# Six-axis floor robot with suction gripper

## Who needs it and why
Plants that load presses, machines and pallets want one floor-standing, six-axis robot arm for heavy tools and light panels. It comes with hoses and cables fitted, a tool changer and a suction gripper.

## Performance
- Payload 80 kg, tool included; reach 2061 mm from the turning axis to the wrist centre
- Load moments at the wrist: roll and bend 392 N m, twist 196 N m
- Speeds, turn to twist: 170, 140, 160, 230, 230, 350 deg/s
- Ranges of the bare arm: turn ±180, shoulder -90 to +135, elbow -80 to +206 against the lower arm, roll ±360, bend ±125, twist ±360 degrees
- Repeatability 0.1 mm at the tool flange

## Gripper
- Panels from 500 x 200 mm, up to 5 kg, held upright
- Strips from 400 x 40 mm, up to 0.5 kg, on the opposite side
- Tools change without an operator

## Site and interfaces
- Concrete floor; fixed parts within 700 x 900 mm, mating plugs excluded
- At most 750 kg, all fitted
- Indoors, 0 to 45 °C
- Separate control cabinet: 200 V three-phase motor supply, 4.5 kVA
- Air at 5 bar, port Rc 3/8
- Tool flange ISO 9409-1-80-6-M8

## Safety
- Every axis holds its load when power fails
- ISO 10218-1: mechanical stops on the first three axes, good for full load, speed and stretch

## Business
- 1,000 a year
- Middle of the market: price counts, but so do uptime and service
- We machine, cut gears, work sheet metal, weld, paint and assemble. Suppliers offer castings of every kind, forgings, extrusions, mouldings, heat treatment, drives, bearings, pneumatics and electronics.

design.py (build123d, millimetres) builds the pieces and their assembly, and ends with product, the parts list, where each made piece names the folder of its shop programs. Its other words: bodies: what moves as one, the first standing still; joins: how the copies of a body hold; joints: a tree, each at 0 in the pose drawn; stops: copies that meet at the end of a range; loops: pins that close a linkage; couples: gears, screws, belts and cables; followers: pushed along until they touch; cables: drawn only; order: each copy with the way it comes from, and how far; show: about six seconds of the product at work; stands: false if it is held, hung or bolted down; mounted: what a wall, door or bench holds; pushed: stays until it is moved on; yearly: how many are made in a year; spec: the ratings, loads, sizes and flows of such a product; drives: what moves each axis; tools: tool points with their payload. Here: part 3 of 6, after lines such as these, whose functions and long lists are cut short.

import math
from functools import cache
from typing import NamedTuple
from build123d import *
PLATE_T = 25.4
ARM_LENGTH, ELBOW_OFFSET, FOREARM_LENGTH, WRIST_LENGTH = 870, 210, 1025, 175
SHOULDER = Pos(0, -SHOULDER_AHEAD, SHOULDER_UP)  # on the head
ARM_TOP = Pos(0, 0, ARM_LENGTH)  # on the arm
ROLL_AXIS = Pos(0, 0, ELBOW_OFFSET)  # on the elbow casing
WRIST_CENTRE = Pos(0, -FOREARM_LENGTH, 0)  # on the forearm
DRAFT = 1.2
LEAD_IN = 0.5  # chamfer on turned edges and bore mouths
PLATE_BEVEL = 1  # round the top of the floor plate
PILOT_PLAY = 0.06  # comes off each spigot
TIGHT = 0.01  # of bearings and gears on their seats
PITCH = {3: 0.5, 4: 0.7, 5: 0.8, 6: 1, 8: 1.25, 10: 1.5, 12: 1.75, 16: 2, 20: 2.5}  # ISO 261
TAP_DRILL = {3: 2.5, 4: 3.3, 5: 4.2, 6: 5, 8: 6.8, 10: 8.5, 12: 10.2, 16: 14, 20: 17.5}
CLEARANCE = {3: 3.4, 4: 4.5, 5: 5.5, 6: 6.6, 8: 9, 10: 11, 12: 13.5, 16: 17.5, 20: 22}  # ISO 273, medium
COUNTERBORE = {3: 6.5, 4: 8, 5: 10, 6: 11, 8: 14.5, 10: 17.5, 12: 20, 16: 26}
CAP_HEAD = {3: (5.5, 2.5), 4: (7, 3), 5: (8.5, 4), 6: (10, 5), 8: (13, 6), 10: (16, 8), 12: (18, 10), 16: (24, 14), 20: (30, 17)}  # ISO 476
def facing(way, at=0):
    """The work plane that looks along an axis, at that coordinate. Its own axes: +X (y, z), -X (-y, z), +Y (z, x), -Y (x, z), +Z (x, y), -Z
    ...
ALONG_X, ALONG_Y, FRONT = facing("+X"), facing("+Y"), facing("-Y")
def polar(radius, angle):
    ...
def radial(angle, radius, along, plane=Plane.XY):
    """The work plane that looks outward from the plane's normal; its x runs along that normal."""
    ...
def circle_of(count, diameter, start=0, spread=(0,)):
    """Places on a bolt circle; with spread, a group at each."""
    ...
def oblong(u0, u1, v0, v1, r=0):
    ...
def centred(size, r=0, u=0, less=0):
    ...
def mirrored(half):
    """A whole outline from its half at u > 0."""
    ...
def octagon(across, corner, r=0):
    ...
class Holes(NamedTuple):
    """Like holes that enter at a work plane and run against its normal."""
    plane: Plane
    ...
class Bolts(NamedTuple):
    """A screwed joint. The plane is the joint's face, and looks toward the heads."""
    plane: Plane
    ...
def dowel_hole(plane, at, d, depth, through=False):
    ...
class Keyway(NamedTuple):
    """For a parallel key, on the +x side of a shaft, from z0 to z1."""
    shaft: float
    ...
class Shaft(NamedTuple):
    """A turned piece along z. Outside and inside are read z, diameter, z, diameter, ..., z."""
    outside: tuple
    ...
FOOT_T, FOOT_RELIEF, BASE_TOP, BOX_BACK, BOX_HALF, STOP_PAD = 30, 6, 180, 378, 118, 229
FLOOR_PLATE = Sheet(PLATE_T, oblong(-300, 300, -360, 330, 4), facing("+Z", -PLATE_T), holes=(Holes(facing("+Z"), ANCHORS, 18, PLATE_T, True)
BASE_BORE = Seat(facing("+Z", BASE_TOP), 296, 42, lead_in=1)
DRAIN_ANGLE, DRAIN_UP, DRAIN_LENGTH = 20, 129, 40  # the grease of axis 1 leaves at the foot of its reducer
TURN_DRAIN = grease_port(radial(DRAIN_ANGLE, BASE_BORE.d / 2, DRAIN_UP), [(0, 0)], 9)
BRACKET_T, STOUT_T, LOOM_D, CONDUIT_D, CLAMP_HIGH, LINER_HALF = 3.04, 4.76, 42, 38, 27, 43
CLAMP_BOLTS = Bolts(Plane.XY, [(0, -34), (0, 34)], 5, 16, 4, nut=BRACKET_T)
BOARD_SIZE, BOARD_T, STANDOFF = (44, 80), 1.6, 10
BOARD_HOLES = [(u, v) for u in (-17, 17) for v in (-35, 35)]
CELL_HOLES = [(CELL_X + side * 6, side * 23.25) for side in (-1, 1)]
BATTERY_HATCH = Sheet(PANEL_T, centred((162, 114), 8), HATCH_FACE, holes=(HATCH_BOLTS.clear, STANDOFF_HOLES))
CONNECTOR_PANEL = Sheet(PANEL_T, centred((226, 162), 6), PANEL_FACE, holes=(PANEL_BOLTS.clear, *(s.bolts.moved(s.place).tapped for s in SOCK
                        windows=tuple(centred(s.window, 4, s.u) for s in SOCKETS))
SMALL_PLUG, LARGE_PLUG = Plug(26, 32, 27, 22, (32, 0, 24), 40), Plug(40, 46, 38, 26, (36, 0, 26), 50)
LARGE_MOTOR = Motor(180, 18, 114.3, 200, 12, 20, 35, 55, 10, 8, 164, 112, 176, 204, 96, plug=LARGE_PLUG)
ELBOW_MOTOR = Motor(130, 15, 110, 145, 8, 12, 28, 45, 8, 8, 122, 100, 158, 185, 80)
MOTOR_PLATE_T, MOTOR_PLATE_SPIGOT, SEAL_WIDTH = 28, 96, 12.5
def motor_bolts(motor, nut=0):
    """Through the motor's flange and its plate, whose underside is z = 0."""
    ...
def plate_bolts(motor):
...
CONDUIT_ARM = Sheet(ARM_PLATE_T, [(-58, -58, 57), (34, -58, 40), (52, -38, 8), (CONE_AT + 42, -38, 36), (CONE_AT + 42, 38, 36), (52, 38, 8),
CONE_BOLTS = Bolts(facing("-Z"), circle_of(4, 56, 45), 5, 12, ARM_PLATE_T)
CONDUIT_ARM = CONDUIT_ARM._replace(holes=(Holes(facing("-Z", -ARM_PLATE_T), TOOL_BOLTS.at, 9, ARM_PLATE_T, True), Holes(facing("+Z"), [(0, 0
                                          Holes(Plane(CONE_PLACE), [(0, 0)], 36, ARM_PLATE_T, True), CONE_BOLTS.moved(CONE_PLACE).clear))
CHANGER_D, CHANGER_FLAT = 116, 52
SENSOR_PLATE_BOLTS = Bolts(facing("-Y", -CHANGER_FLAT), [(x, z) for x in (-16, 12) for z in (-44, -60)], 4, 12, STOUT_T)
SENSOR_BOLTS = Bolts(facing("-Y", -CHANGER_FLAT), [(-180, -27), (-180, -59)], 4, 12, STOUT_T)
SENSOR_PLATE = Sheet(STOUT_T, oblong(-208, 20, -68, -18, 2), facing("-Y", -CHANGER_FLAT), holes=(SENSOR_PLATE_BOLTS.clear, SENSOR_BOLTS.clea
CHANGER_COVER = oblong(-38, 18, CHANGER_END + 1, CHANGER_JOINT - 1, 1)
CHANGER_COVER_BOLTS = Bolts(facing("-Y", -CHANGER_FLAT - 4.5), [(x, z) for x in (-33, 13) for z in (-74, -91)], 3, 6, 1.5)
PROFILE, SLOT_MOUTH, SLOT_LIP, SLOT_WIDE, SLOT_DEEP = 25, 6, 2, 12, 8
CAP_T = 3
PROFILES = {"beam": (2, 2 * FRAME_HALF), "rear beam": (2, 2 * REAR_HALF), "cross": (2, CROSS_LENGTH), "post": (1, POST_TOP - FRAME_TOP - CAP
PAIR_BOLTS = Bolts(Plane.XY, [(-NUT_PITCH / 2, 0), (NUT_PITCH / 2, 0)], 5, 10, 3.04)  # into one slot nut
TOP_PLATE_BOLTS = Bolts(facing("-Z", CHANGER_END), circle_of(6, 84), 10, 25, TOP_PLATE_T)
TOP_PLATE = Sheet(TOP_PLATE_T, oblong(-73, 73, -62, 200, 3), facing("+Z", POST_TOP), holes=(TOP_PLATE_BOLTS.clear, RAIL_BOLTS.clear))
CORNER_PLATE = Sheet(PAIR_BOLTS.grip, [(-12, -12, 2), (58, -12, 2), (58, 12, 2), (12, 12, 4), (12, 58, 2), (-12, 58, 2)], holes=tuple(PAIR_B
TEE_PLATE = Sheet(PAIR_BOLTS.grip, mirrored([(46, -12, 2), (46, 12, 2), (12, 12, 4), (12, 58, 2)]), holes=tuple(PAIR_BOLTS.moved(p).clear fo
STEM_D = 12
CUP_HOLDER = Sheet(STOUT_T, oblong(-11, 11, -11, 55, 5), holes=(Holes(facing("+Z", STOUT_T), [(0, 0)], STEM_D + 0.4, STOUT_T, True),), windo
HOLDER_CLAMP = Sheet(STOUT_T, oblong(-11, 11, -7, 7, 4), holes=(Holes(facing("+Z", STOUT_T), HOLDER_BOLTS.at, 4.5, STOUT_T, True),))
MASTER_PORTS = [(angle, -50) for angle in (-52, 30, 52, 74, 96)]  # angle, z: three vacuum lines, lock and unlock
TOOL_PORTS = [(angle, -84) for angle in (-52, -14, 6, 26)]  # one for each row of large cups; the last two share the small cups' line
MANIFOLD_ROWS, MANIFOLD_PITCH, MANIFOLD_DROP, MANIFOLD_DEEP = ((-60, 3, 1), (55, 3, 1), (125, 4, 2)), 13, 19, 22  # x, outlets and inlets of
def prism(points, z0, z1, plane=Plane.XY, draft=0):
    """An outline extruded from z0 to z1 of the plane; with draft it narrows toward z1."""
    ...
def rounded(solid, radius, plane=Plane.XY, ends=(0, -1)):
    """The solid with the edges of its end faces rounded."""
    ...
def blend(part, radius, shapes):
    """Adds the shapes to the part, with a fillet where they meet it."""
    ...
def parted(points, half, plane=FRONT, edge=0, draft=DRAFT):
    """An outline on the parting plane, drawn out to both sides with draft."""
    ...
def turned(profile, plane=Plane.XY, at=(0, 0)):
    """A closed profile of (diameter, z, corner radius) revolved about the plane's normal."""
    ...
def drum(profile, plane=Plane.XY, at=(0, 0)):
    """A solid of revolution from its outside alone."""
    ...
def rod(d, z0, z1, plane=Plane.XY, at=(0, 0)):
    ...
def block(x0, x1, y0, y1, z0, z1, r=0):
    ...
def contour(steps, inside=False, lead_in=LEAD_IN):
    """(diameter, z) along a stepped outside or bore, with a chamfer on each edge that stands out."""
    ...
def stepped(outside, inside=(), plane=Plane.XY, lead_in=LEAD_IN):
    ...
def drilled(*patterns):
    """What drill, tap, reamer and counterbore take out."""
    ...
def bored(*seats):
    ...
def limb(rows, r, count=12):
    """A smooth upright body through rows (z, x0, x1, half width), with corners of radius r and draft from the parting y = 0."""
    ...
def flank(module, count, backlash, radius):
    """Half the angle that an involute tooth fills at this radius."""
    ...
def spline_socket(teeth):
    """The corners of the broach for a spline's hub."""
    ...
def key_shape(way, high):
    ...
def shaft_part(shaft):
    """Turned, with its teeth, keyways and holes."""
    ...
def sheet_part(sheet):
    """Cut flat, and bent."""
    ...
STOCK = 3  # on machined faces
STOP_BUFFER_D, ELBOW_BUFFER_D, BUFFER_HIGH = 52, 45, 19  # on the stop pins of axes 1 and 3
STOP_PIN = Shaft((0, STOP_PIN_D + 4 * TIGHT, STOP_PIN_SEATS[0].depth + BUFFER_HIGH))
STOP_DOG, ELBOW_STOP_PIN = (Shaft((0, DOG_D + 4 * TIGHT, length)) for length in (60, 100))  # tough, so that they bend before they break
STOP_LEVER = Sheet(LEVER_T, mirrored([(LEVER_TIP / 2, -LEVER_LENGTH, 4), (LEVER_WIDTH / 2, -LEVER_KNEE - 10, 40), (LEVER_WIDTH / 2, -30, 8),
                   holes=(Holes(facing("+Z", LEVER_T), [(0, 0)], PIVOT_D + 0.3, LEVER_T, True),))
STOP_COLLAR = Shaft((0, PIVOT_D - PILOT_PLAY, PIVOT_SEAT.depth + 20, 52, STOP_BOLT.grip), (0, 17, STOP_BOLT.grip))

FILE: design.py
@cache
def roll_housing_body():
    """Parted at the back of its flange; the bore leaves its own sand."""
    with BuildPart() as part:
        add(turned([(141, ROLL_HOUSING_FRONT - STOCK), (186, ROLL_HOUSING_FRONT - STOCK), (190, ROLL_FLANGE_FACE, 8), (254, ROLL_FLANGE_FACE, 2), (256, CASING_FRONT + STOCK), (207, CASING_FRONT + STOCK), (205, SLEEVE_SEAT + STOCK),
                    (79, SLEEVE_SEAT + STOCK), (77, CASING_FRONT + STOCK), (79, ROLL_REDUCER_BACK - 1), (137, ROLL_REDUCER_BACK - 1)], ALONG_Y))
        blend(part, 4, rounded(prism(oblong(-122, -85, -28, 28, 8), 170, 196, FRONT, 8), 3, FRONT, (-1,)))  # root of the pad
        blend(part, 4, rounded(prism(oblong(ZERO_PAD, -85, -16, 16, 4), 170, 238, FRONT, DRAFT), 2, FRONT, (-1,)))  # pad for the zero mark
        blend(part, 4, rounded(prism(oblong(-28, 28, 85, 118, 8), 170, 192, FRONT, 8), 3, FRONT, (-1,)))
    return part.part


ROLL_HOUSING_HOLES = [ROLL_HOUSING_BOLTS.clear, ROLL_HOUSING_DOWEL, ROLL_CASE_BOLTS.tapped, SLEEVE_BOLTS.moved(ALONG_Y.location).tapped]


def make_roll_housing():
    width, depth = ZERO_SLOT
    with BuildPart() as part:
        add(roll_housing_body())
        add(stepped(ROLL_HOUSING.outside, ROLL_HOUSING.inside, ALONG_Y), mode=Mode.INTERSECT)
        add(prism(oblong(ROLL_HOUSING_FRONT, ZERO_SLOT_END + width / 2, -width / 2, width / 2, width / 2), ZERO_PAD - 1, ZERO_PAD + depth, ALONG_X), mode=Mode.SUBTRACT)
        add(drilled(*ROLL_HOUSING_HOLES, ROLL_PORTS), mode=Mode.SUBTRACT)
    return part.part


@cache
def forearm_body():
    """Parted at z = 0."""
    root, tip = FOREARM_ROOT, FOREARM_TIP
    with BuildPart() as part:
        add(drum([(60, tip - 15), (62, tip - 8), (126, tip - 2), (126, tip + 26, 6), (FOREARM_D, tip + 50, 30), (FOREARM_D, root - 26), (142, root - 21.5, 2), (142, root + 2), (113, root + 5), (111, root + 10)], ALONG_Y))
        add(parted(oblong(-80, 80, FOREARM_PILOT_END - STOCK, root + 8), 80, Plane.XY), mode=Mode.INTERSECT)
        rib = turned([(90, root - 170), (FOREARM_D - 1, root - 170), (143, root - 26, 20), (143, root - 2), (90, root - 2)], ALONG_Y)
        for angle in (0, 90, 180, 270):
            add(rib & prism([(-26, 36), (26, 36), (11, 73), (-11, 73)], 0, -root + 180, FRONT).rotate(Axis.Y, angle))
        pad = prism(oblong(-28, 28, -120, 120), 30, FOREARM_PAD_TOP + 2, draft=18) & prism(mirrored([(84, 30), (84, 47), (24, 70)]), -40, 40, ALONG_X)
        add([Pos(0, y) * pad for y in FOREARM_PADS])
    return part.part


@cache
def forearm_core():
    bore = FOREARM_D - 2 * FOREARM_WALL
    return drum([(0, FOREARM_TIP - 70), (41, FOREARM_TIP - 60), (41, FOREARM_TIP + 20), (bore, FOREARM_TIP + 40, 10), (bore, FOREARM_ROOT + 70), (0, FOREARM_ROOT + 85)], ALONG_Y)

FOREARM_HOLES = [FOREARM_BOLTS.moved(ALONG_Y.location).clear.from_behind, WRIST_BOLTS.moved(WRIST_CENTRE).tapped, FOREARM_PAD_HOLES, ROOT_DOWEL_WAY, TIP_DOWEL]
FOREARM_ENDS = (FOREARM_PILOT_END, NECK_BORE.d - PILOT_PLAY, FOREARM_TIP, 200, FOREARM_ROOT, ROLL_FLANGE.inside[1] - PILOT_PLAY, FOREARM_ROOT + 5)


def make_forearm():
    seat = FOREARM_ROOT - FOREARM_FLANGE_T
    with BuildPart() as part:
        add(forearm_body())
        add(forearm_core(), mode=Mode.SUBTRACT)
        add(stepped(FOREARM_ENDS, plane=ALONG_Y), mode=Mode.INTERSECT)
        add([block(-80, 80, seat - FOREARM_SEAT_WIDTH, seat, FOREARM_SEAT_FLOOR, 90).rotate(Axis.Y, angle) for angle in (45, 135, 225, 315)], mode=Mode.SUBTRACT)
        add([block(-40, 40, y - 50, y + 50, FOREARM_PAD_TOP, 80) for y in FOREARM_PADS], mode=Mode.SUBTRACT)
        add(bored(FOREARM_SEAL_BORE), mode=Mode.SUBTRACT)
        add(drilled(*FOREARM_HOLES), mode=Mode.SUBTRACT)
    return part.part


@cache
def wrist_base_body():
    """Parted at z = 0."""
    with BuildPart() as part:
        add(drum([(146, BEND_FLANGE - 5), (146, -36, 4), (88, -28, 4), (88, TRUNNION_FACE + 5)], ALONG_X))
        blend(part, 2.5, drum([(84, 0), (84, 48, 10), (76, 58, 10), (76, WRIST_JOINT - 16, 2), (126, WRIST_JOINT - 13), (126, WRIST_JOINT + 5)], ALONG_Y))
        add(parted(oblong(-40, 30, CAP_FACE - STOCK, 0, 3), 30, Plane.XY))
        add(parted([(BEND_FLANGE - 3.5, -80), (TRUNNION_FACE + 3, -80), (TRUNNION_FACE + 3, 70), (70, 100), (70, WRIST_JOINT + 3.5), (BEND_FLANGE - 3.5, WRIST_JOINT + 3.5)], 80, Plane.XY), mode=Mode.INTERSECT)
    return part.part


@cache
def wrist_base_core():
    with BuildPart() as part:
        add(drum([(0, -110), (70, -100), (70, 18, 6)], ALONG_X))
        add(drum([(69, -14, 4), (69, 45, 3), (42, 45), (42, WRIST_JOINT + 40), (0, WRIST_JOINT + 48)], ALONG_Y))
    return part.part


WRIST_BASE_HOLES = [WRIST_BOLTS.clear.from_behind, TIP_DOWEL_WAY, BEND_CASE_BOLTS.tapped, CAP_BOLTS.tapped, TRUNNION_BOLTS.moved(UPPER_CROSS).tapped, WRIST_PORT]


def make_wrist_base():
    seat = WRIST_JOINT - WRIST_FLANGE_T
    with BuildPart() as part:
        add(wrist_base_body())
        add(wrist_base_core(), mode=Mode.SUBTRACT)
        add([rod(160, BEND_FLANGE - 10, BEND_FLANGE, ALONG_X), rod(110, TRUNNION_FACE, TRUNNION_FACE + 10, ALONG_X), rod(140, WRIST_JOINT, WRIST_JOINT + 10, ALONG_Y), block(-29.5, 40, CAP_FACE - 10, CAP_FACE, -40, 40)], mode=Mode.SUBTRACT)
        add([block(-70, 70, seat - FOREARM_SEAT_WIDTH, seat, WRIST_SEAT_FLOOR, 80).rotate(Axis.Y, angle) for angle in (0, 180)], mode=Mode.SUBTRACT)
        add(bored(NECK_BORE, NECK_THROAT, BEND_SEAT, CAP_BORE, TRUNNION_BORE), mode=Mode.SUBTRACT)
        add(drilled(*WRIST_BASE_HOLES, WRIST_ZERO), mode=Mode.SUBTRACT)
    return part.part


CHEEK_ROWS = [(-128, -56, -10, 50), (-112, -68, -20, 56), (-96, -83, -40, 63), (-78, -85, -66, 72), (-40, -85, -68, 85)]


@cache
def fork_body():
    """Parted at y = 0."""
    with BuildPart() as part:
        add(limb([(FORK_END - 6, -59, 59, FORK_HALF), (-60, -59, 59, FORK_HALF)], 22, 2))
        add(prism([(62, -150), (62, -97, 20), (22, -68.5, 16), (0, -68), (-22, -68.5, 16), (-62, -97, 20), (-62, -150)], -70, 70, ALONG_X), mode=Mode.INTERSECT)
        add(limb(CHEEK_ROWS, 5, 8))
        add(drum([(2 * WRIST_R, RING_OUTER - 5), (2 * WRIST_R, RING_INNER + 2, 5)], ALONG_X) & parted(oblong(RING_OUTER - 4, RING_INNER + 1, -100, 100), 100, draft=1.05))
        with BuildPart():  # the gear box
            add(prism([(40, FORK_END - 6), *BOX_OUTLINE[1:4], (0, 46), *BOX_OUTLINE[4:7], (-40, FORK_END - 6)], BOX_INNER - 2, BOX_FACE + 5, ALONG_X))
            add(parted(oblong(BOX_INNER + 5, BOX_FACE + STOCK + 0.5, -160, 70), 60), mode=Mode.INTERSECT)
        with BuildPart():  # the boss round the support bearing, and the rib that carries the idler
            add([drum([(90, BOX_INNER - 2, 4), (90, BOX_FLOOR)], ALONG_X), parted(oblong(BOX_INNER - 2, BOX_FLOOR, -72, -30), 12)])
            add(parted(oblong(BOX_INNER - 0.5, BOX_FACE, -160, 70), 60), mode=Mode.INTERSECT)
        add(rod(71, 30, BOX_INNER + 10, ALONG_X, (0, -CROSS_DROP)) & parted(oblong(TRUNNION_FACE - 6, BOX_FLOOR, -140, -50), 50))  # closes the lower trunnion's recess
        add([parted(oblong(MARK_PAD, -55, -121, -100, 3), 15), parted(oblong(BOX_INNER + 1, 59, 38, MARK_LUG, 2), 11)])
        add(parted(oblong(-120, 120, FORK_END - 4, 120), 110), mode=Mode.INTERSECT)
    return part.part


def fork_cores():
    """They open the ring and the lower trunnion's seat."""
    return [rod(144, -130, -60, ALONG_X) & parted(oblong(-125, -62, -80, 80), 80), drum([(0, 9), (36, 13), (36, BOX_FACE + 60), (0, BOX_FACE + 66)], ALONG_X, (0, -CROSS_DROP))]


FORK_HOLES = [BEND_COVER_BOLTS.moved(ALONG_X.location).tapped, GEAR_COVER_BOLTS.tapped, TRUNNION_BOLTS.moved(LOWER_CROSS).tapped, TWIST_CASE_BOLTS.tapped]
FORK_SIDE_HOLES = [TWIST_PORT, MARK_HOLES, MARK_BOLTS.tapped, *FORK_ZEROS]


def make_wrist_fork():
    with BuildPart() as part:
        add(fork_body())
        add(block(RING_OUTER, BOX_FACE, -120, 120, FORK_END, 120), mode=Mode.INTERSECT)
        add(prism(BOX_POCKET, BOX_FLOOR, BOX_FACE, ALONG_X), mode=Mode.SUBTRACT)
        add(bored(FORK_RING_BORE, IDLER_BORE, *SUPPORT_SEATS, *LOWER_SEATS, *TWIST_SEATS), mode=Mode.SUBTRACT)
        add(drilled(*FORK_HOLES, SUPPORT_BOLTS.tapped, *FORK_SIDE_HOLES), mode=Mode.SUBTRACT)
    return part.part


@cache
def gear_cover_body():
    return rounded(prism(BOX_OUTLINE, BOX_FACE - 2, BOX_FACE + GEAR_COVER_T, ALONG_X, 3), 3, ALONG_X, (-1,))


def make_gear_cover():
    with BuildPart() as part:
        add(gear_cover_body())
        split(bisect_by=facing("+X", BOX_FACE))
        add(bored(IDLER_SEAT) + drilled(GEAR_COVER_BOLTS.clear, GEAR_COVER_PORT), mode=Mode.SUBTRACT)
    return part.part


BEND_COVER_HOLES = [BEND_OUTPUT_BOLTS.clear, BEND_COVER_BOLTS.clear, BEND_COVER_PORT, JACKING_HOLES, GAUGE_HOLES]


def make_bend_cover():
    with BuildPart() as part:
        add(turned([(0, COVER_FACE), *BEND_COVER_OUTSIDE, *BEND_COVER_INSIDE[::-1]]))
        add(drilled(*BEND_COVER_HOLES), mode=Mode.SUBTRACT)
    return part.part


def motor_plate_body(motor, seal):
    with BuildPart() as part:
        add(prism(octagon(motor.square, motor.corner, 4), -2, MOTOR_PLATE_T + 2, draft=DRAFT))
        add(drum([(MOTOR_PLATE_SPIGOT + 4, -7), (MOTOR_PLATE_SPIGOT + 5, -2)]))
        add(drum([(seal - 13, -8), (seal - 14, -2), (seal - 11, MOTOR_PLATE_T + 3)]), mode=Mode.SUBTRACT)
    return part.part


def motor_plate_holes(motor):
    return [motor_bolts(motor)._replace(grip=MOTOR_PLATE_T).clear, plate_bolts(motor).clear]


MOTOR_PLATE_OUTSIDE = (-5, MOTOR_PLATE_SPIGOT - PILOT_PLAY, 0, 300, MOTOR_PLATE_T)


def motor_plate(motor, seal):
    with BuildPart() as part:
        add(motor_plate_body(motor, seal))
        add(stepped(MOTOR_PLATE_OUTSIDE), mode=Mode.INTERSECT)
        add(bored(*plate_seats(motor, seal)), mode=Mode.SUBTRACT)
        add(drilled(*motor_plate_holes(motor)), mode=Mode.SUBTRACT)
    return part.part


def make_large_motor_plate():
    return motor_plate(LARGE_MOTOR, LARGE_SEAL[1])


def make_elbow_motor_plate():
    return motor_plate(ELBOW_MOTOR, ELBOW_SEAL[1])


# ================================================================ turned, sawn and sheet pieces
def make_stop_pin():
    return shaft_part(STOP_PIN)


def make_stop_dog():
    return shaft_part(STOP_DOG)


def make_elbow_stop_pin():
    return shaft_part(ELBOW_STOP_PIN)


def make_stop_collar():
    return shaft_part(STOP_COLLAR)


def make_bearing_sleeve():
    return shaft_part(BEARING_SLEEVE)


def make_roll_gear():
    return shaft_part(ROLL_GEAR)


def make_bend_gear():
    return shaft_part(BEND_GEAR)


def make_twist_gear():
    return shaft_part(TWIST_GEAR)


def make_trunnion():
    return shaft_part(TRUNNION)


def make_cross_shaft():
    return shaft_part(CROSS_SHAFT)


def make_idler():
    return shaft_part(IDLER)


def make_idler_pin():
    return shaft_part(IDLER_PIN)


def make_bend_sleeve():
    return shaft_part(BEND_SLEEVE)


def make_twist_stub():
    return shaft_part(TWIST_STUB)


def stub_nut_outside():
    """(diameter, z); only the thread is chamfered, so that the nose bears on its whole face."""
    face, thread, relief, nose, end = STUB_NUT.outside
    return [*contour((face, thread, relief), lead_in=0.7), (nose, relief), (nose, end)]


def make_stub_nut():
    (face, bore, end), (width, depth) = STUB_NUT.inside, NUT_SLOT
    with BuildPart() as part:
        add(turned([*stub_nut_outside(), (bore, end), (bore, face)]))
        with BuildSketch(Plane.XY.offset(face)):
            with PolarLocations(bore / 2, 4):
                Rectangle(bore / 2, width)
        extrude(amount=depth, mode=Mode.SUBTRACT)
    return part.part


def make_tool_flange():
    return shaft_part(TOOL_FLANGE._replace(holes=(*TOOL_FLANGE.holes, FLANGE_ZERO)))


def make_floor_plate():
    with BuildPart() as part:
        add(sheet_part(FLOOR_PLATE))
        chamfer(part.faces().sort_by(Axis.Z)[-1].outer_wire().edges(), PLATE_BEVEL)
    return part.part


def make_connector_panel():
    return sheet_part(CONNECTOR_PANEL)


def make_battery_hatch():
    return sheet_part(BATTERY_HATCH)


def make_stop_lever():
    return sheet_part(STOP_LEVER)


def make_bearing_retainer():
    return sheet_part(BEARING_RETAINER)


def make_twist_retainer():
    return sheet_part(TWIST_RETAINER)


def make_support_clamp():
    return sheet_part(SUPPORT_CLAMP)


def make_front_cap():
    return sheet_part(FRONT_CAP)


def make_head_tray():
    return sheet_part(HEAD_TRAY)


def make_lower_bracket():
    return sheet_part(LOWER_BRACKET)


def make_upper_bracket():
    return sheet_part(UPPER_BRACKET)


def make_elbow_guard():
    return sheet_part(ELBOW_GUARD)


def make_harness_hood():
    return sheet_part(HARNESS_HOOD)


def make_tie_bracket():
    return sheet_part(TIE_BRACKET)


def make_valve_plate():
    return sheet_part(VALVE_PLATE)


def make_conduit_arm():
    return sheet_part(CONDUIT_ARM)


def make_sensor_plate():
    return sheet_part(SENSOR_PLATE)


def make_top_plate():
    return sheet_part(TOP_PLATE)


def make_corner_plate():
    return sheet_part(CORNER_PLATE)


def make_tee_plate():
    return sheet_part(TEE_PLATE)


def make_cup_holder():
    return sheet_part(CUP_HOLDER)


def make_holder_clamp():
    return sheet_part(HOLDER_CLAMP)


def pinion(shaft, keyway=PINION_KEYWAY):
    width, floor = keyway
    with BuildPart() as part:
        add(shaft_part(shaft))
        add(block(0, floor, -width / 2, width / 2, 0, PINION_BACK), mode=Mode.SUBTRACT)
    return part.part


def make_cross_gear():
    return pinion(CROSS_GEAR, CROSS_KEYWAY)


def make_roll_pinion():
    return pinion(PINIONS["roll"])


def make_bend_pinion():
    return pinion(PINIONS["bend"])


def make_twist_pinion():
    return pinion(PINIONS["twist"])


def make_roll_flange():
    width, depth = ZERO_SLOT
    with BuildPart() as part:
        add(shaft_part(ROLL_FLANGE))
        add(block(-width / 2, width / 2, -100, depth - ROLL_FLANGE.outside[1] / 2, FOREARM_ROOT, ROLL_OUTPUT), mode=Mode.SUBTRACT)
    return part.part


def drive_tube(tube):
    with BuildPart() as part:
        add(rod(tube.hub.d if tube.hub.ground else tube.stock, *tube.ends))
        add(rod(tube.stock - 2 * tube.wall, *tube.ends), mode=Mode.SUBTRACT)
        add([drum([(h.d, 0), (h.d, -h.depth), (h.drill, -h.depth), (0, -h.depth - 0.3 * h.drill)], h.plane) for h in tube.sockets], mode=Mode.SUBTRACT)
    return part.part


def hub_outside(hub):
    """(diameter, z); the taper at its mouth leads it into seals and bores."""
    spigot = hub.spigot - PILOT_PLAY / 2
    return [(hub.d - 0.4, 0), (hub.d, 2), (hub.d, hub.seam), (spigot, hub.seam), (spigot, hub.end - LEAD_IN), (spigot - LEAD_IN, hub.end)]


def spline_hub(hub):
    with BuildPart() as part:
        add(turned([*hub_outside(hub), (hub.relief, hub.end), (hub.relief, hub.depth), (hub.bore, hub.depth), (hub.bore, (hub.mouth - hub.bore) / 2), (hub.mouth, 0)]))
        add(prism(spline_socket(hub.spline), 0, hub.end), mode=Mode.SUBTRACT)
    return part.part


def make_bend_hub():
    return spline_hub(BEND_TUBE.hub)


def make_twist_hub():
    return spline_hub(TWIST_TUBE.hub)


def make_bend_tube():
    return drive_tube(BEND_TUBE)


def make_twist_tube():
    return drive_tube(TWIST_TUBE)


def profile_section(cells):
    """A slotted profile, one cell wide and one or two high."""
    slot = mirrored([(SLOT_MOUTH / 2, 0), (SLOT_MOUTH / 2, SLOT_LIP), (SLOT_WIDE / 2, SLOT_LIP), (SLOT_WIDE / 2, 2 * SLOT_LIP), (SLOT_MOUTH / 2, SLOT_DEEP)])
    points = []
    for side in range(4):
        count, reach = (1, cells * PROFILE / 2) if side % 2 == 0 else (cells, PROFILE / 2)
        run = [(count * PROFILE / 2, reach)] + [(((count - 1) / 2 - k) * PROFILE + u, reach - v) for k in range(count) for u, v in slot]
        points += [tuple(Vector(*p).rotate(Axis.Z, 90 * side))[:2] for p in run]
    return points


def profile_hollows(cells):
    return [[(-8, -3), (-3, -8), (3, -8), (8, -3), (8, 3), (3, 8), (-3, 8), (-8, 3)]] if cells == 2 else []


def profile(cells, length):
    with BuildPart() as part:
        with BuildSketch():
            Polygon(*profile_section(cells), align=None)
            for hollow in profile_hollows(cells):
                Polygon(*hollow, align=None, mode=Mode.SUBTRACT)
        extrude(amount=length / 2, both=True)
    return part.part


def make_gripper_beam():
    return profile(*PROFILES["beam"])


def make_gripper_rear_beam():
    return profile(*PROFILES["rear beam"])


def make_gripper_cross():
    return profile(*PROFILES["cross"])

def make_gripper_post():
    return profile(*PROFILES["post"])


def make_gripper_rail():
    return profile(*PROFILES["rail"])


def make_battery_board():
    with BuildPart() as part:
        with BuildSketch():
            Rectangle(*BOARD_SIZE)
            with Locations(*BOARD_HOLES):
                Circle(1.6, mode=Mode.SUBTRACT)
            with Locations(*CELL_HOLES):
                Circle(1.3, mode=Mode.SUBTRACT)
        extrude(amount=BOARD_T)
    return part.part


# ================================================================ bought parts
def hexagon(across):
    return circle_of(6, across / math.cos(math.radians(30)))


def combined(solids, less=()):
    with BuildPart() as part:
        add(list(solids))
        if less:
            add(list(less), mode=Mode.SUBTRACT)
    return part.part


@cache
def cap_screw(size, length):
    """ISO 4762."""
    head, key = CAP_HEAD[size]
    return combined([drum([(size - 1.2, -length), (size, 0.6 - length), (size, 0), (head, 0), (head, 0.9 * size), (head - 0.18 * size, size)])], [prism(hexagon(key), 0.45 * size, size)])


def lock_nut(size):
    """ISO 7040."""
    across, steel, high = {5: (8, 4.7, 6.2), 6: (10, 5.2, 7), 8: (13, 6.8, 9.2)}[size]
    return combined([prism(hexagon(across), 0, steel), drum([(0.94 * across, steel), (0.8 * across, high)])], [rod(size, 0, high)])


def washer(bore, outside, t):
    return combined([rod(outside, 0, t)], [rod(bore, 0, t)])


def dowel(d, length):
    return combined([drum([(0.8 * d, 0), (d, 0.1 * d), (d, length - 0.1 * d), (0.8 * d, length)])])


def diamond_pin(d, length, shank):
    """Beyond its press-fit shank it is relieved on +x and -x, so that it only clocks what a pilot has centred."""
    reliefs = [prism([(side * 0.3 * d, 0), (0, d), (side * d, 0), (0, -d)], shank, length) for side in (-1, 1)]
    return combined([dowel(d - PILOT_PLAY, length), stepped((1, d + 4 * TIGHT, shank))], reliefs)


LEAD_D = {"turn": 16, "shoulder": 16, "elbow": 13, "roll": 10, "bend": 10, "twist": 10}
HARNESS = {name: (d, *polar((LOOM_D - 1 - d) / 2, angle)) for name, d, angle in (("upper motors", 18, 150), ("air", 8, 207), ("encoders", 14, 252), ("shoulder", LEAD_D["shoulder"], 328), ("turn", LEAD_D["turn"], 53))}  # diameter and place in axis 1
HARNESS_GRIP = (285, 305)


def make_harness_grommet():
    return combined([stepped((HARNESS_GRIP[0], HARNESS_BORE + 1.5, HARNESS_GRIP[1]), lead_in=2)], [rod(d, *HARNESS_GRIP, at=at) for d, *at in HARNESS.values()])


def make_harness_bush():
    """It lines the turning carrier's lower mouth."""
    return combined([turned([(44, -6, 5), (62, -6, 2), (62, 0), (HARNESS_BORE + 0.1, 0), (HARNESS_BORE + 0.1, 38), (HARNESS_BORE - 1, 40), (44, 40, 2)])])


def stop_buffer(pin, outside):
    return combined([stepped((0, outside, BUFFER_HIGH), (0, pin - 0.4, BUFFER_HIGH), lead_in=1)])


def make_drain_extension():
    return combined([rod(10, -8, 0), prism(hexagon(14), 0, DRAIN_LENGTH)], [rod(6, -8, DRAIN_LENGTH), rod(10, DRAIN_LENGTH - 10, DRAIN_LENGTH)])


def make_grease_plug():
    return combined([stepped((-8, 10, 0))], [prism(hexagon(5), -4, 0)])


def make_floor_anchor():
    """Drawn down to the floor only; its shank goes on into the concrete"""
    return combined([rod(16, -PLATE_T, 0), drum([(34, 0), (34, 2), (26, 4)]), prism(hexagon(24), 2, 15) & drum([(30, 0), (30, 13), (23, 15)])])


def o_ring(groove, cord):
    with BuildPart() as part:
        Torus((groove + cord) / 2, cord / 2)
    return part.part


def lip_seal(shaft, outside, width):
    """DIN 3760: the air side is z = 0."""
    at = lambda share, high: (shaft + share * (outside - shaft), high * width)
    return combined([turned([at(0.93, 0), at(1, 0.1), at(1, 0.9), at(0.93, 1), at(0.74, 1), at(0.72, 0.28), at(0.3, 0.28), at(0.34, 0.9), at(0.2, 0.95), at(0, 0.76), at(0, 0.68), at(0.14, 0.28), at(0.16, 0)])])


def raceway(d, width):
    return [(d, 0.25 * width), (d - 0.3 * width, 0.5 * width, 0.3 * width), (d, 0.75 * width)]


def ball_inner(bore, outside, width):
    ring = bore + 0.3 * (outside - bore)
    return combined([turned([*contour((0, bore, width), True, 0.3)[::-1], (ring, 0), *raceway(ring, width), (ring, width)])])


def ball_outer(bore, outside, width):
    """In one with its balls and cage or seals"""
    ring, seal = outside - 0.3 * (outside - bore), bore + 0.3 * (outside - bore) + 0.06
    return combined([turned([*contour((0, outside, width), lead_in=0.3), (ring, width), (ring, width - 0.4), (seal, width - 0.4), *raceway(seal, width)[::-1], (seal, 0.4), (ring, 0.4), (ring, 0)])])


def needle_cup(bore, outside, width):
    """In one with its needles"""
    return combined([stepped((0, outside, width), (0, bore + 1, 1.5, bore + 3 * TIGHT, width - 1.5, bore + 1, width))])


def taper_race(bore, outside, z):
    return bore + 0.5 * (outside - bore) + 2 * z * math.tan(math.radians(15))


def taper_cup(bore, outside, width, cup):
    """Its back lies on z = 0."""
    return combined([turned([*contour((0, outside, cup)), (taper_race(bore, outside, cup), cup), (taper_race(bore, outside, 0), 0)])])


def taper_cone(bore, outside, width, cup):
    """In one with its rollers"""
    rib = bore + 0.42 * (outside - bore)
    return combined([turned([*contour((0, bore, width), True), (rib, width), (rib, width - 2), (taper_race(bore, outside, width - 3) - 0.06, width - 3), (taper_race(bore, outside, 1) - 0.06, 1), (bore + 4, 1), (bore + 4, 0)])])


def bearing_nut(thread, outside, width):
    """DIN 981."""
    return combined([turned([(thread, 0), (thread + 7, 0), (outside, 2), (outside, width), (thread, width)])], [block(outside / 2 - 2, outside, -2.5, 2.5, 0, width).rotate(Axis.Z, 90 * k) for k in range(4)])


def circlip(inside, outside, t=1):
    """DIN 471 and 472."""
    return combined([rod(outside, 0, t)], [rod(inside, 0, t), block(0, outside, -0.1 * inside, 0.1 * inside, 0, t)])


def make_parallel_key():
    """Square ends: it bears over its whole length, in the straight part of the keyway."""
    return combined([block(-2.5, 1.5, -2, 2, 2, 12)])


def motor_stator(m):
    """Flange, housing and windings."""
    flange = prism(octagon(m.square, m.corner, 3), 0, m.flange)
    housing = prism(octagon(m.across, 0.25 * m.across, 4), m.flange, m.stator_end)
    flutes = [block(m.across / 2 - 2, m.across, v - 2, v + 2, m.flange + 6, m.stator_end).rotate(Axis.Z, 90 * k) for k in range(4) for v in (-0.2 * m.across, 0.2 * m.across)]
    bolts = Bolts(Plane.XY, circle_of(4, m.bolt_circle, 45), m.bolt, 0, m.flange)
    return combined([flange, housing, stepped((-5, m.pilot - PILOT_PLAY / 2, 1))], [*flutes, *drilled(bolts.clear), *([rod(m.seal[1], -5, m.seal[2] - 5)] if m.seal else []), rod(m.shaft + 8.06, -5, m.flange), rod(0.62 * m.across + 1, m.flange, m.stator_end)])


def motor_end_thread(m):
    return Holes(facing("-Z", -m.shaft_length), [(0, 0)], TAP_DRILL[m.end_thread], 34, False, m.end_thread, 31, PITCH[m.end_thread])


def motor_rotor(m):
    """Shaft with key, magnets, brake disc and code disc."""
    shaft = stepped((-m.shaft_length, m.shaft - 0.01, -6, m.shaft + 8, m.flange + 0.2, 0.62 * m.across, m.stator_end - 0.2, m.shaft, m.brake_end - 22, 0.6 * m.across, m.brake_end - 16, 12, m.end - 14, m.encoder - 20, m.end - 12))
    return combined([shaft, key_shape(Keyway(m.shaft, m.key, 3.5, 3 - m.shaft_length, -9), 6)], drilled(motor_end_thread(m)))


def motor_socket_z(m):
    return m.stator_end + 4 + m.plug.pad / 2


def motor_socket(m):
    """The shoulder that its plug is screwed down on."""
    return radial(0, m.across / 2 + 8, motor_socket_z(m))


def angled_plug(p):
    x, _, z = p.mouth
    return combined([drum([(p.nut, 0), (p.nut, 11), (p.neck, 11), (p.neck, z + p.gland / 2 + 2, 3)]), rod(p.gland, 0, x, ALONG_X, (0, z))], drilled(p.thread))


def make_motor_plug():
    return angled_plug(SMALL_PLUG)


def make_large_motor_plug():
    return angled_plug(LARGE_PLUG)


def motor_brake(m):
    """The finned rear shield with the spring brake, and the power socket on +x."""
    half = m.plug.pad / 2
    with BuildPart() as part:
        add(prism(octagon(m.across - 8, 0.27 * m.across, 12), m.stator_end, m.brake_end))
        chamfer(part.edges().group_by(Axis.Z)[-1], 6)
        add([block(m.across / 2 - 13, m.across, -1.5, 1.5, m.brake_end - 22, m.brake_end).rotate(Axis.Z, 7.5 * k) for k in range(48)], mode=Mode.SUBTRACT)
        add(block(0, m.across / 2 + 6, -half, half, motor_socket_z(m) - half, motor_socket_z(m) + half))
        add(stepped((-8, m.plug.nut + 2, 0, m.plug.size, m.plug.thread.depth), plane=motor_socket(m)))
        add([rod(m.shaft + 0.06, m.stator_end, m.brake_end), rod(0.6 * m.across + 2, m.brake_end - 22.3, m.brake_end - 15.7)], mode=Mode.SUBTRACT)
    return part.part


def motor_encoder(m):
    socket = rod(18, 0, m.encoder / 2 + 16, ALONG_X, (0, m.brake_end + 12))
    heads = [drum([(7, m.end - 1), (7, m.end + 2, 1)], at=p) for p in circle_of(4, m.encoder - 22, 45)]
    return combined([drum([(m.encoder + 6, m.brake_end), (m.encoder + 6, m.brake_end + 2), (m.encoder, m.brake_end + 2), (m.encoder - 2, m.end, 4)]), socket, *heads], [rod(m.encoder - 10, m.brake_end, m.end - 8)])


def input_gear(m, sleeve, pinion, seat, length, journal=()):
    """Part of the reducer as sold; it sits on the motor's shaft."""
    body = stepped((-length, pinion, *journal, -m.shaft_length - 14, sleeve, -6), (-length, COUNTERBORE[8], -seat, CLEARANCE[8], -m.shaft_length - 1, m.shaft, -6))
    return combined([body], [block(0, m.shaft / 2 + 2.8, -m.key / 2, m.key / 2, -m.shaft_length, 0)])


INPUT_GEARS = {"turn": (LARGE_MOTOR, LARGE_SEAL[0], 26, 135, 208, (-183, NEEDLES[0])), "shoulder": (LARGE_MOTOR, LARGE_SEAL[0], 30, 160, 168), "elbow": (ELBOW_MOTOR, ELBOW_SEAL[0], 26, 128, 140)}


def main_bearing(bore, race, z0, z1, play=0):
    return bore - play, z0 + play, race - play, z1 - play, bore - play


def gallery(root, z):
    return turned(oblong(root, root + 40, z - 4, z + 4))


MAIN_BEARING = {"turn": (272, 284, 140, 195), "shoulder": (250, 264, -112, -50), "elbow": (170, 182, -137, -100), "roll": (128, 137, -254, -205), "bend": (107, 112, -92, -81), "twist": (96, 103, -157, -146)}


def make_turn_reducer_case():
    return combined([stepped((120, BASE_BORE.d - PILOT_PLAY, BASE_TOP, 348, BASE_TOP + TURN_FLANGE_T), (120, *main_bearing(*MAIN_BEARING["turn"]), BASE_TOP + TURN_FLANGE_T))],
                    [*drilled(TURN_CASE_BOLTS.clear, TURN_DRAIN), gallery(240, DRAIN_UP)])  # this one lies in the case, outside the carrier's screws


def make_turn_reducer_carrier():
    body = stepped((120, *main_bearing(*MAIN_BEARING["turn"], 0.1), BASE_TOP + TURN_FLANGE_T + 0.2, 302, HEAD_UNDER, TURN_PILOT.d - PILOT_PLAY, HEAD_UNDER + 6), (120, HARNESS_BORE, HEAD_UNDER + 6))
    ways = [rod(10, DRAIN_UP - 4, HEAD_UNDER, at=polar(TURN_GREASE_R, DRAIN_ANGLE)), rod(7, 0, 50, radial(DRAIN_ANGLE, TURN_GREASE_R, DRAIN_UP))]
    return combined([body], [*drilled(TURN_CARRIER_BOLTS.clear), *ways, rod(28, 213, HEAD_UNDER, at=TURN_MOTOR_AT), rod(TURN_DOWEL.d - 3 * TIGHT, HEAD_UNDER - TURN_DOWEL.depth, HEAD_UNDER, at=TURN_DOWEL.at[0])])


def make_shoulder_reducer_case():
    spigot = SHOULDER_SEATS[1].d - PILOT_PLAY
    body = stepped((-126, 284, SHOULDER_FLANGE - 30, 325, SHOULDER_FLANGE, spigot, -26.5, 276, -20.5, spigot, SHOULDER_FLOOR - 1), (-126, *main_bearing(*MAIN_BEARING["shoulder"]), SHOULDER_FLOOR - 6, 272, SHOULDER_FLOOR - 1), ALONG_X)
    return combined([body], drilled(SHOULDER_CASE_BOLTS.moved(SHOULDER.inverse()).clear))


def make_shoulder_reducer_carrier():
    body = stepped((SHOULDER_OUTPUT, ARM_SEATS[1].d - PILOT_PLAY, -127, *main_bearing(*MAIN_BEARING["shoulder"], 0.1), -12), (SHOULDER_OUTPUT, 32, -40, 54, -12), ALONG_X)
    return combined([body], [*drilled(SHOULDER_OUTER_BOLTS.tapped, SHOULDER_INNER_BOLTS.tapped), *(rod(12, SHOULDER_OUTPUT, 0, ALONG_X, at) for at in SHOULDER_WAYS)])


def make_elbow_reducer_case():
    spigot = ELBOW_SEAT.d - PILOT_PLAY
    return combined([stepped((-145, 198, ELBOW_FLANGE - 22, 240, ELBOW_FLANGE, spigot, -91, 193.2, -87, spigot, ELBOW_FLOOR - 1), (-145, *main_bearing(*MAIN_BEARING["elbow"]), ELBOW_FLOOR - 1), ALONG_X)], drilled(ELBOW_CASE_BOLTS.clear))


def make_elbow_reducer_carrier():
    body = ARM_TOP * stepped((ELBOW_OUTPUT, ARM_SEATS[2].d - PILOT_PLAY, -145, *main_bearing(*MAIN_BEARING["elbow"], 0.1), -82), (ELBOW_OUTPUT, 28, -100, 46, -82), ALONG_X)
    return combined([body], [*drilled(ELBOW_OUTER_BOLTS.tapped, ELBOW_INNER_BOLTS.tapped), *(ARM_TOP * rod(9, ELBOW_OUTPUT, ELBOW_FLOOR, ALONG_X, at) for at in ELBOW_WAYS)])


def make_roll_reducer_case():
    front = ROLL_HOUSING_FRONT - ROLL_CASE_BOLTS.grip
    return combined([stepped((front, 174, ROLL_HOUSING_FRONT, ROLL_HOUSING.inside[1] - PILOT_PLAY, ROLL_REDUCER_BACK), (front, *main_bearing(*MAIN_BEARING["roll"]), ROLL_REDUCER_BACK), ALONG_Y)],
                    [*drilled(ROLL_CASE_BOLTS.clear), *(rod(8, 0, -40, ROLL_PORTS.plane, at) for at in ROLL_PORTS.at)])


def make_roll_reducer_carrier():
    body = stepped((ROLL_OUTPUT - 4, ROLL_FLANGE.inside[3] - PILOT_PLAY, ROLL_OUTPUT, *main_bearing(*MAIN_BEARING["roll"], 0.1), -187), (ROLL_OUTPUT - 4, NEEDLES[1] - 2 * TIGHT, -255.2, 55.1, -192, 50.1, -187))
    ways = [*(gallery(110, z) for z in ROLL_GALLERIES), *(rod(6, *ROLL_GALLERIES, at=at) for at in circle_of(3, 118))]
    return combined([body], [*drilled(ROLL_OUTPUT_BOLTS.tapped), *ways])


def make_roll_reducer_input():
    return combined([stepped((-255, 55, -192.2, 50, -186), (-255, 31, -186))], [prism(spline_socket(ROLL_SPLINE), -212, -186)])


def make_bend_reducer_case():
    return combined([stepped((-96, 118, BEND_FLANGE - 12, 146, BEND_FLANGE, BEND_SEAT.d - PILOT_PLAY, -52), (-96, *main_bearing(*MAIN_BEARING["bend"]), -76, 96, -52), ALONG_X)], drilled(BEND_CASE_BOLTS.clear))


def make_bend_reducer_carrier():
    """Through its centre bore an anvil backs the input shaft while the mitre gear is pressed on"""
    return combined([stepped((BEND_OUTPUT, 108 - PILOT_PLAY, -97, *main_bearing(*MAIN_BEARING["bend"], 0.1), -76.2, 95.9, -53))], [rod(36, BEND_OUTPUT, -53), rod(41.1, -95.2, -53), *(rod(8, BEND_OUTPUT, -53, at=at) for at in circle_of(3, 58)), *drilled(BEND_OUTPUT_BOLTS.tapped)])


def make_bend_reducer_input():
    return shaft_part(Shaft((28, BEND_SLEEVE.outside[1], 42, 41, 95), keyways=BEND_SLEEVE.keyways))


def make_twist_reducer_case():
    top, under = FORK_END, FORK_END - TWIST_CASE_BOLTS.grip
    lugs = [prism(oblong(40, 68, -19, 19, 5), under, top).rotate(Axis.Z, 45 + 90 * k) for k in range(4)]
    mark_pad, mark_holes = prism(oblong(-62, -50, -19, 19, 2), under, top), Holes(facing("-X", -62), [(y, (under + top) / 2) for y in (-13, 13)], 3, 5)
    return combined([stepped((-161, 110, under, 116, top, TWIST_SEATS[0].d - PILOT_PLAY, top + 4)), *lugs, mark_pad],
                    [stepped((-161, *main_bearing(*MAIN_BEARING["twist"]), -140, 60, top + 4)), *drilled(TWIST_CASE_BOLTS.clear, mark_holes)])


def make_twist_reducer_carrier():
    bore, race, z0, z1 = MAIN_BEARING["twist"]
    body = stepped((FLANGE_T - 4, TOOL_FLANGE.inside[3] - PILOT_PLAY / 2, FLANGE_T, *main_bearing(bore, race, z0 + WRIST_LENGTH, z1 + WRIST_LENGTH, 0.1), 34.8, 59.9, 46))
    ways = [way.rotate(Axis.Z, angle) for way in (rod(6, 20.8, 46, at=(14, 0)), block(0, 14, -2.5, 2.5, 20.8, 24.8)) for angle in (0, 120, 240)]
    return combined([body], [rod(20.1, 24.8, 46), rod(12, 20.8, 24.8), *ways, *drilled(FLANGE_BOLTS.tapped, TWIST_OUTLET)])


def make_twist_reducer_input():
    return shaft_part(Shaft((16, GEAR_SEAT, 32, 20, 54), keyways=(MITRE_KEYWAY,), holes=(MITRE_BOLT.tapped,)))


def mitre_gear(module, count, face, shoulder, hub, bore):
    """The cones meet at the origin; a tooth and the keyway lie on +x."""
    cone, slant = module * count / math.sqrt(2), math.sqrt(0.5)
    small, back = 1 - face / cone, shoulder - SHIM_T
    rim = lambda high, share=1: (2 * share * slant * (cone + high), share * slant * (cone - high))
    blank = turned([rim(module), rim(-2.2 * module), (hub, rim(-2.2 * module)[1]), (hub, back), (bore + 1, back), (bore, back - 0.5), (bore, rim(-1.6 * module, small)[1]), rim(-1.6 * module, small), rim(module, small)])
    gap = []
    for side in (-1, 1):
        for high in (-1.25, -0.7, -0.35, 0, 0.35, 0.7, 1.2)[::side]:
            radius = cone + high * module
            along, across = polar(radius, side * (180 * slant / count - flank(module, count / slant, MITRE_BACKLASH, radius)))
            gap.append(Vector(slant * along, across, slant * (2 * cone - along)))
    cutter = Solid.make_loft([Wire.make_polygon([p * share for p in gap]) for share in (small - 0.05, 1.05)], ruled=True)
    return combined([blank], [*(cutter.rotate(Axis.Z, 360 * (k + 0.5) / count) for k in range(count)), block(0, bore / 2 + 1.8, -2, 2, 0, back)])


def panel_socket(s):
    """The housing with its insert and the studs for the plug's locking lever."""
    (wide, high), stud = s.window, s.shell[0] / 2 + 3
    contacts = [rod(3, 10, 20, at=tuple(p.position)[:2]) for p in GridLocations(10, 10, wide // 11, high // 11).local_locations]
    return combined([prism(centred(s.flange, 4), 0, 4), prism(centred(s.shell, 5), 4, 28), prism(centred(s.window, 4, less=0.5), -14, 0), rod(6, -stud, stud, ALONG_X, (0, 15))],
                    [prism(centred(s.window, 3, less=0.5), 20, 28), *drilled(s.bolts.clear), *contacts])


RC_3_8 = (16.662, 1.337)  # ISO 7-1: diameter, pitch


def make_air_inlet():
    return combined([prism(hexagon(24), 0, 12), rod(20, -18, 0)], [rod(RC_3_8[0], 2, 12), rod(8, -18, 2)])


def thin_nut(thread, across, t):
    return combined([prism(hexagon(across), -t, 0)], [rod(thread, -t, 0)])


def make_board_standoff():
    return combined([prism(hexagon(5.5), -STANDOFF, 0), rod(3, -STANDOFF - 3, -STANDOFF)], [rod(3, -7, 0)])


LUG_BARREL = (0, 15)  # clear of a socket on the nut


def make_earth_lug():
    return combined([prism(oblong(-8, 8, -8, LUG_BARREL[1] + 4, 4), 0, 1.5), rod(7, 0, 18, at=LUG_BARREL)], [rod(8.4, 0, 1.5)])


def make_loom_clamp():
    strap = rod(LOOM_D + 10, -18, 18, ALONG_X, (0, CLAMP_HIGH))
    beads = [rod(LOOM_D + 11.5, x, x + 3, ALONG_X, (0, CLAMP_HIGH)) for x in (-12, 9)]
    return combined([prism(oblong(-18, 18, -42, 42, 4), 0, 4), block(-18, 18, -14, 14, 0, 12), strap, *beads], [rod(LOOM_D + 6, -20, 20, ALONG_X, (0, CLAMP_HIGH)), *drilled(CLAMP_BOLTS.clear)])


def make_cable_saddle():
    """A tie passes through its tunnel."""
    (u, v), _ = SADDLE_BOLTS.at
    plane, high = SADDLE_BOLTS.plane, SADDLE_BOLTS.grip
    return combined([rounded(prism(oblong(u - 32, u + 24, v - 10, v + 10, 3), 0, high, plane), 1, plane, (-1,))], [prism(oblong(u - 24, u - 14, v - 11, v + 11), 0, 3, plane), *drilled(SADDLE_BOLTS.clear)])


def make_clamp_liner():
    """It squeezes the loom."""
    return combined([rod(LOOM_D + 6, -LINER_HALF, LINER_HALF, ALONG_X, (0, CLAMP_HIGH))], [rod(LOOM_D - 1, -LINER_HALF, LINER_HALF, ALONG_X, (0, CLAMP_HIGH))])


CONDUIT_LINE = Plane(CONDUIT_START, z_dir=Vector(CONDUIT_BALL) - Vector(CONDUIT_START))


def make_conduit_guide():
    """The loop that limits the conduit's swing, with its saddle, foot and socket."""
    at = Plane((*GUIDE_AT, 0), (1, 0, 0), (0, -1, 0))
    foot = CASING_TOP - ELBOW_OFFSET + VALVE_PLATE_T
    loop = rounded(prism(mirrored([(56, 140, 30), (92, 112, 26), (146, 122, 30), (146, 196, 60), (70, 244, 150)]), 0, 30, at), 3, at)
    window = prism(mirrored([(36, 163, 70), (95, 125, 24), (134, 132, 20), (134, 189, 50), (66, 232, 140)]), -1, 31, at)
    socket = drum([(52, -30), (64, -20, 12), (64, 10, 12), (52, 20)], CONDUIT_LINE)
    return combined([loop - window, block(150, 300, GUIDE_AT[1] - 8, -76, foot, foot + 8), block(250, 298, -136, -100, foot, foot + 26), socket],
                    [rod(CONDUIT_D + 4, -40, 20, CONDUIT_LINE), rod(CONDUIT_D + 8, 20, 90, CONDUIT_LINE), *drilled(GUIDE_BOLTS.moved(ROLL_AXIS.inverse()).clear)])


def ribbed(bore, root, crest, z0, z1, pitch):
    ribs = [point for z in range(z0, z1, pitch) for point in ((root, z), (crest, z + 0.25 * pitch), (crest, z + 0.5 * pitch), (root, z + 0.75 * pitch))]
    return turned([*ribs, (root, z1), (bore, z1), (bore, z0)])


def make_conduit_end():
    return combined([ribbed(CONDUIT_D + 0.2, CONDUIT_D + 1, CONDUIT_D + 4, -24, 264, 8)])


def make_conduit_protector():
    return combined([turned([(CONDUIT_D + 4, -25), (52, -25), (68, -12, 16), (68, 12, 16), (52, 25), (CONDUIT_D + 4, 25)])])


def make_conduit_cone():
    outside = [(70, 0), (70, 20), (74, 20), (74, 34), (63, 36), (55, 68), (52, 70)]
    return combined([turned([*outside, (44, 70), (44, 60), (40, 60), (40, 0)])], [*drilled(CONE_BOLTS.tapped), *(rod(6, 0, 19, at=p) for p in circle_of(12, 73))])


def make_conduit_spring():
    return combined([ribbed(CONDUIT_D + 0.4, CONDUIT_D + 2, CONDUIT_D + 14, 72, 180, 12), washer(CONDUIT_D + 0.4, 44, 12).moved(Pos(0, 0, 60))])


VALVE_END, VALVE_PORTS = 66, [(v, high) for v in (-14, 0, 14) for high in (20, 40)]  # the supply, then five lines to the tool changer


def make_valve_island():
    valves = [block(u, u + 14, -42, 42, 7, 52, 2) for u in range(-22, 40, 15)]
    return combined([block(-68, 68, -42, 42, 0, 7), block(-52, -23, -42, 42, 6, 62, 3), prism([(-62, 62), (-14, 62), (-14, 74), (-31, 92), (-45, 92), (-62, 74)], 22, 38, FRONT), *valves, block(51, VALVE_END, -22, 22, 6, 50)],
                    [*drilled(VALVE_BOLTS.clear._replace(plane=facing("+Z", 100), depth=100, sink_d=8, sink=93)), *(rod(8, VALVE_END - 10, VALVE_END, ALONG_X, p) for p in VALVE_PORTS)])


def make_pressure_switch():
    return combined([block(-15, 15, -15, 17, 0, 34, 2), block(-14, 14, -32, -10, 0, 4), *(rod(4, 16, 18, ALONG_Y, (z, 9)) for z in (9, 17, 25))], [block(-12, 2, 16, 18, 5, 29), *drilled(SWITCH_BOLTS.clear)])


PORT_HOLES = [Holes(radial(angle, CHANGER_D / 2 - 1, z), [(0, 0)], 9, 8, True, 10, 8, 1) for angle, z in MASTER_PORTS + TOOL_PORTS]  # M10x1; their flat floors leave a wall to the screws' holes
MASTER_HOLES, TOOL_HOLES = PORT_HOLES[:len(MASTER_PORTS)], PORT_HOLES[len(MASTER_PORTS):]


def changer_half(steps, ports, more, less):
    flat = block(-60, 60, -70, -CHANGER_FLAT, CHANGER_END, 0)
    return combined([stepped(steps) - flat, *more], [*drilled(*ports, *less), *(rod(20, 0, 3, port.plane) for port in ports)])


def make_changer_master():
    steps = (CHANGER_JOINT, CHANGER_D, -32, CHANGER_D - 2, -31, CHANGER_D, -ARM_PLATE_T, 49.98, 4)
    return changer_half(steps, MASTER_HOLES, [], [TOOL_BOLTS.clear, SENSOR_PLATE_BOLTS.tapped, dowel_hole(facing("+Z"), TOOL_DOWELS[0].at, 8, 13, True)])

def make_changer_tool_plate():
    return changer_half((CHANGER_END, CHANGER_D, CHANGER_JOINT), TOOL_HOLES, [prism(CHANGER_COVER, -16, 0, CHANGER_COVER_BOLTS.plane)], [TOP_PLATE_BOLTS.tapped, CHANGER_COVER_BOLTS.tapped])


def make_changer_cover():
    return combined([prism(CHANGER_COVER, 0, CHANGER_COVER_BOLTS.grip, CHANGER_COVER_BOLTS.plane)], drilled(CHANGER_COVER_BOLTS.clear))


def make_air_fitting():
    return combined([rod(10, -7, 0), prism(hexagon(15), 0, 9), stepped((9, 13, 16))], [rod(8, 2, 16), rod(5, -7, 2)])


def make_distance_sensor():
    y = -CHANGER_FLAT
    return combined([block(-226, -166, y, y + 20, -68, -20, 2), Pos(-180, y + 10) * stepped((-21, 12, -10, 14, 6, 9, 20))], drilled(SENSOR_BOLTS.tapped))


def end_cap(cells):
    pegs = [block(side * (PROFILE / 2 - 3) - 1, side * (PROFILE / 2 - 3) + 1, v - SLOT_WIDE / 2 - 0.02, v + SLOT_WIDE / 2 + 0.02, -6, 0) for side in (-1, 1) for v in ((0,) if cells == 1 else (-PROFILE / 2, PROFILE / 2))]
    return combined([prism(oblong(-PROFILE / 2, PROFILE / 2, -cells * PROFILE / 2, cells * PROFILE / 2, 2), 0, CAP_T), *pegs])


def slot_nut_threads(bolts):
    return bolts._replace(plane=facing("+Z", -SLOT_LIP), nut=5).tapped


def slot_nut(bolts):
    half = bolts.at[1][0] + 5
    return combined([prism(mirrored([(3.4, -SLOT_LIP - 5), (5.5, -SLOT_LIP - 1.8), (5.5, -SLOT_LIP)]), -half, half, ALONG_X)], drilled(slot_nut_threads(bolts)))


GUSSET_PAIRS = (Pos(28, 0), Plane((0, 0, 28), (0, 0, 1), (1, 0, 0)).location)


def make_gusset():
    t, leg = PAIR_BOLTS.grip, 47
    return combined([block(0, leg, -12, 12, 0, t), block(0, t, -12, 12, 0, leg), prism([(0, 0), (leg, 0), (leg, 5), (5, leg), (0, leg)], 9.5, 12, FRONT)], drilled(*(PAIR_BOLTS.moved(p).clear for p in GUSSET_PAIRS)))


SMALL_STEM, LARGE_STEM = 38, 52


def cup_stem(length):
    return combined([drum([(STEM_D, -26), (STEM_D, 0), (19, 0), (19, 5), (13, 9), (13, 16), (10, 18), (10, length - 8), (14, length - 8), (14, length), (8, length), (8, length + 6)])], [rod(4, -26, length + 6), rod(5, -26, -20)])


def suction_cup(d, high):
    neck = 0.3 * d + 6
    return combined([turned([(7.7, 0), (neck + 3, 0), (neck + 3, 4), (neck, 6), (0.62 * d, 0.45 * high), (0.56 * d, 0.55 * high), (d, high - 2), (d, high), (d - 3, high), (7.7, 0.55 * high)])])


def manifold_ports(outlets, inlets):
    """The outlets, then the inlets."""
    return [((k - (outlets + inlets - 1) / 2) * MANIFOLD_PITCH, -MANIFOLD_DROP) for k in range(outlets + inlets)]
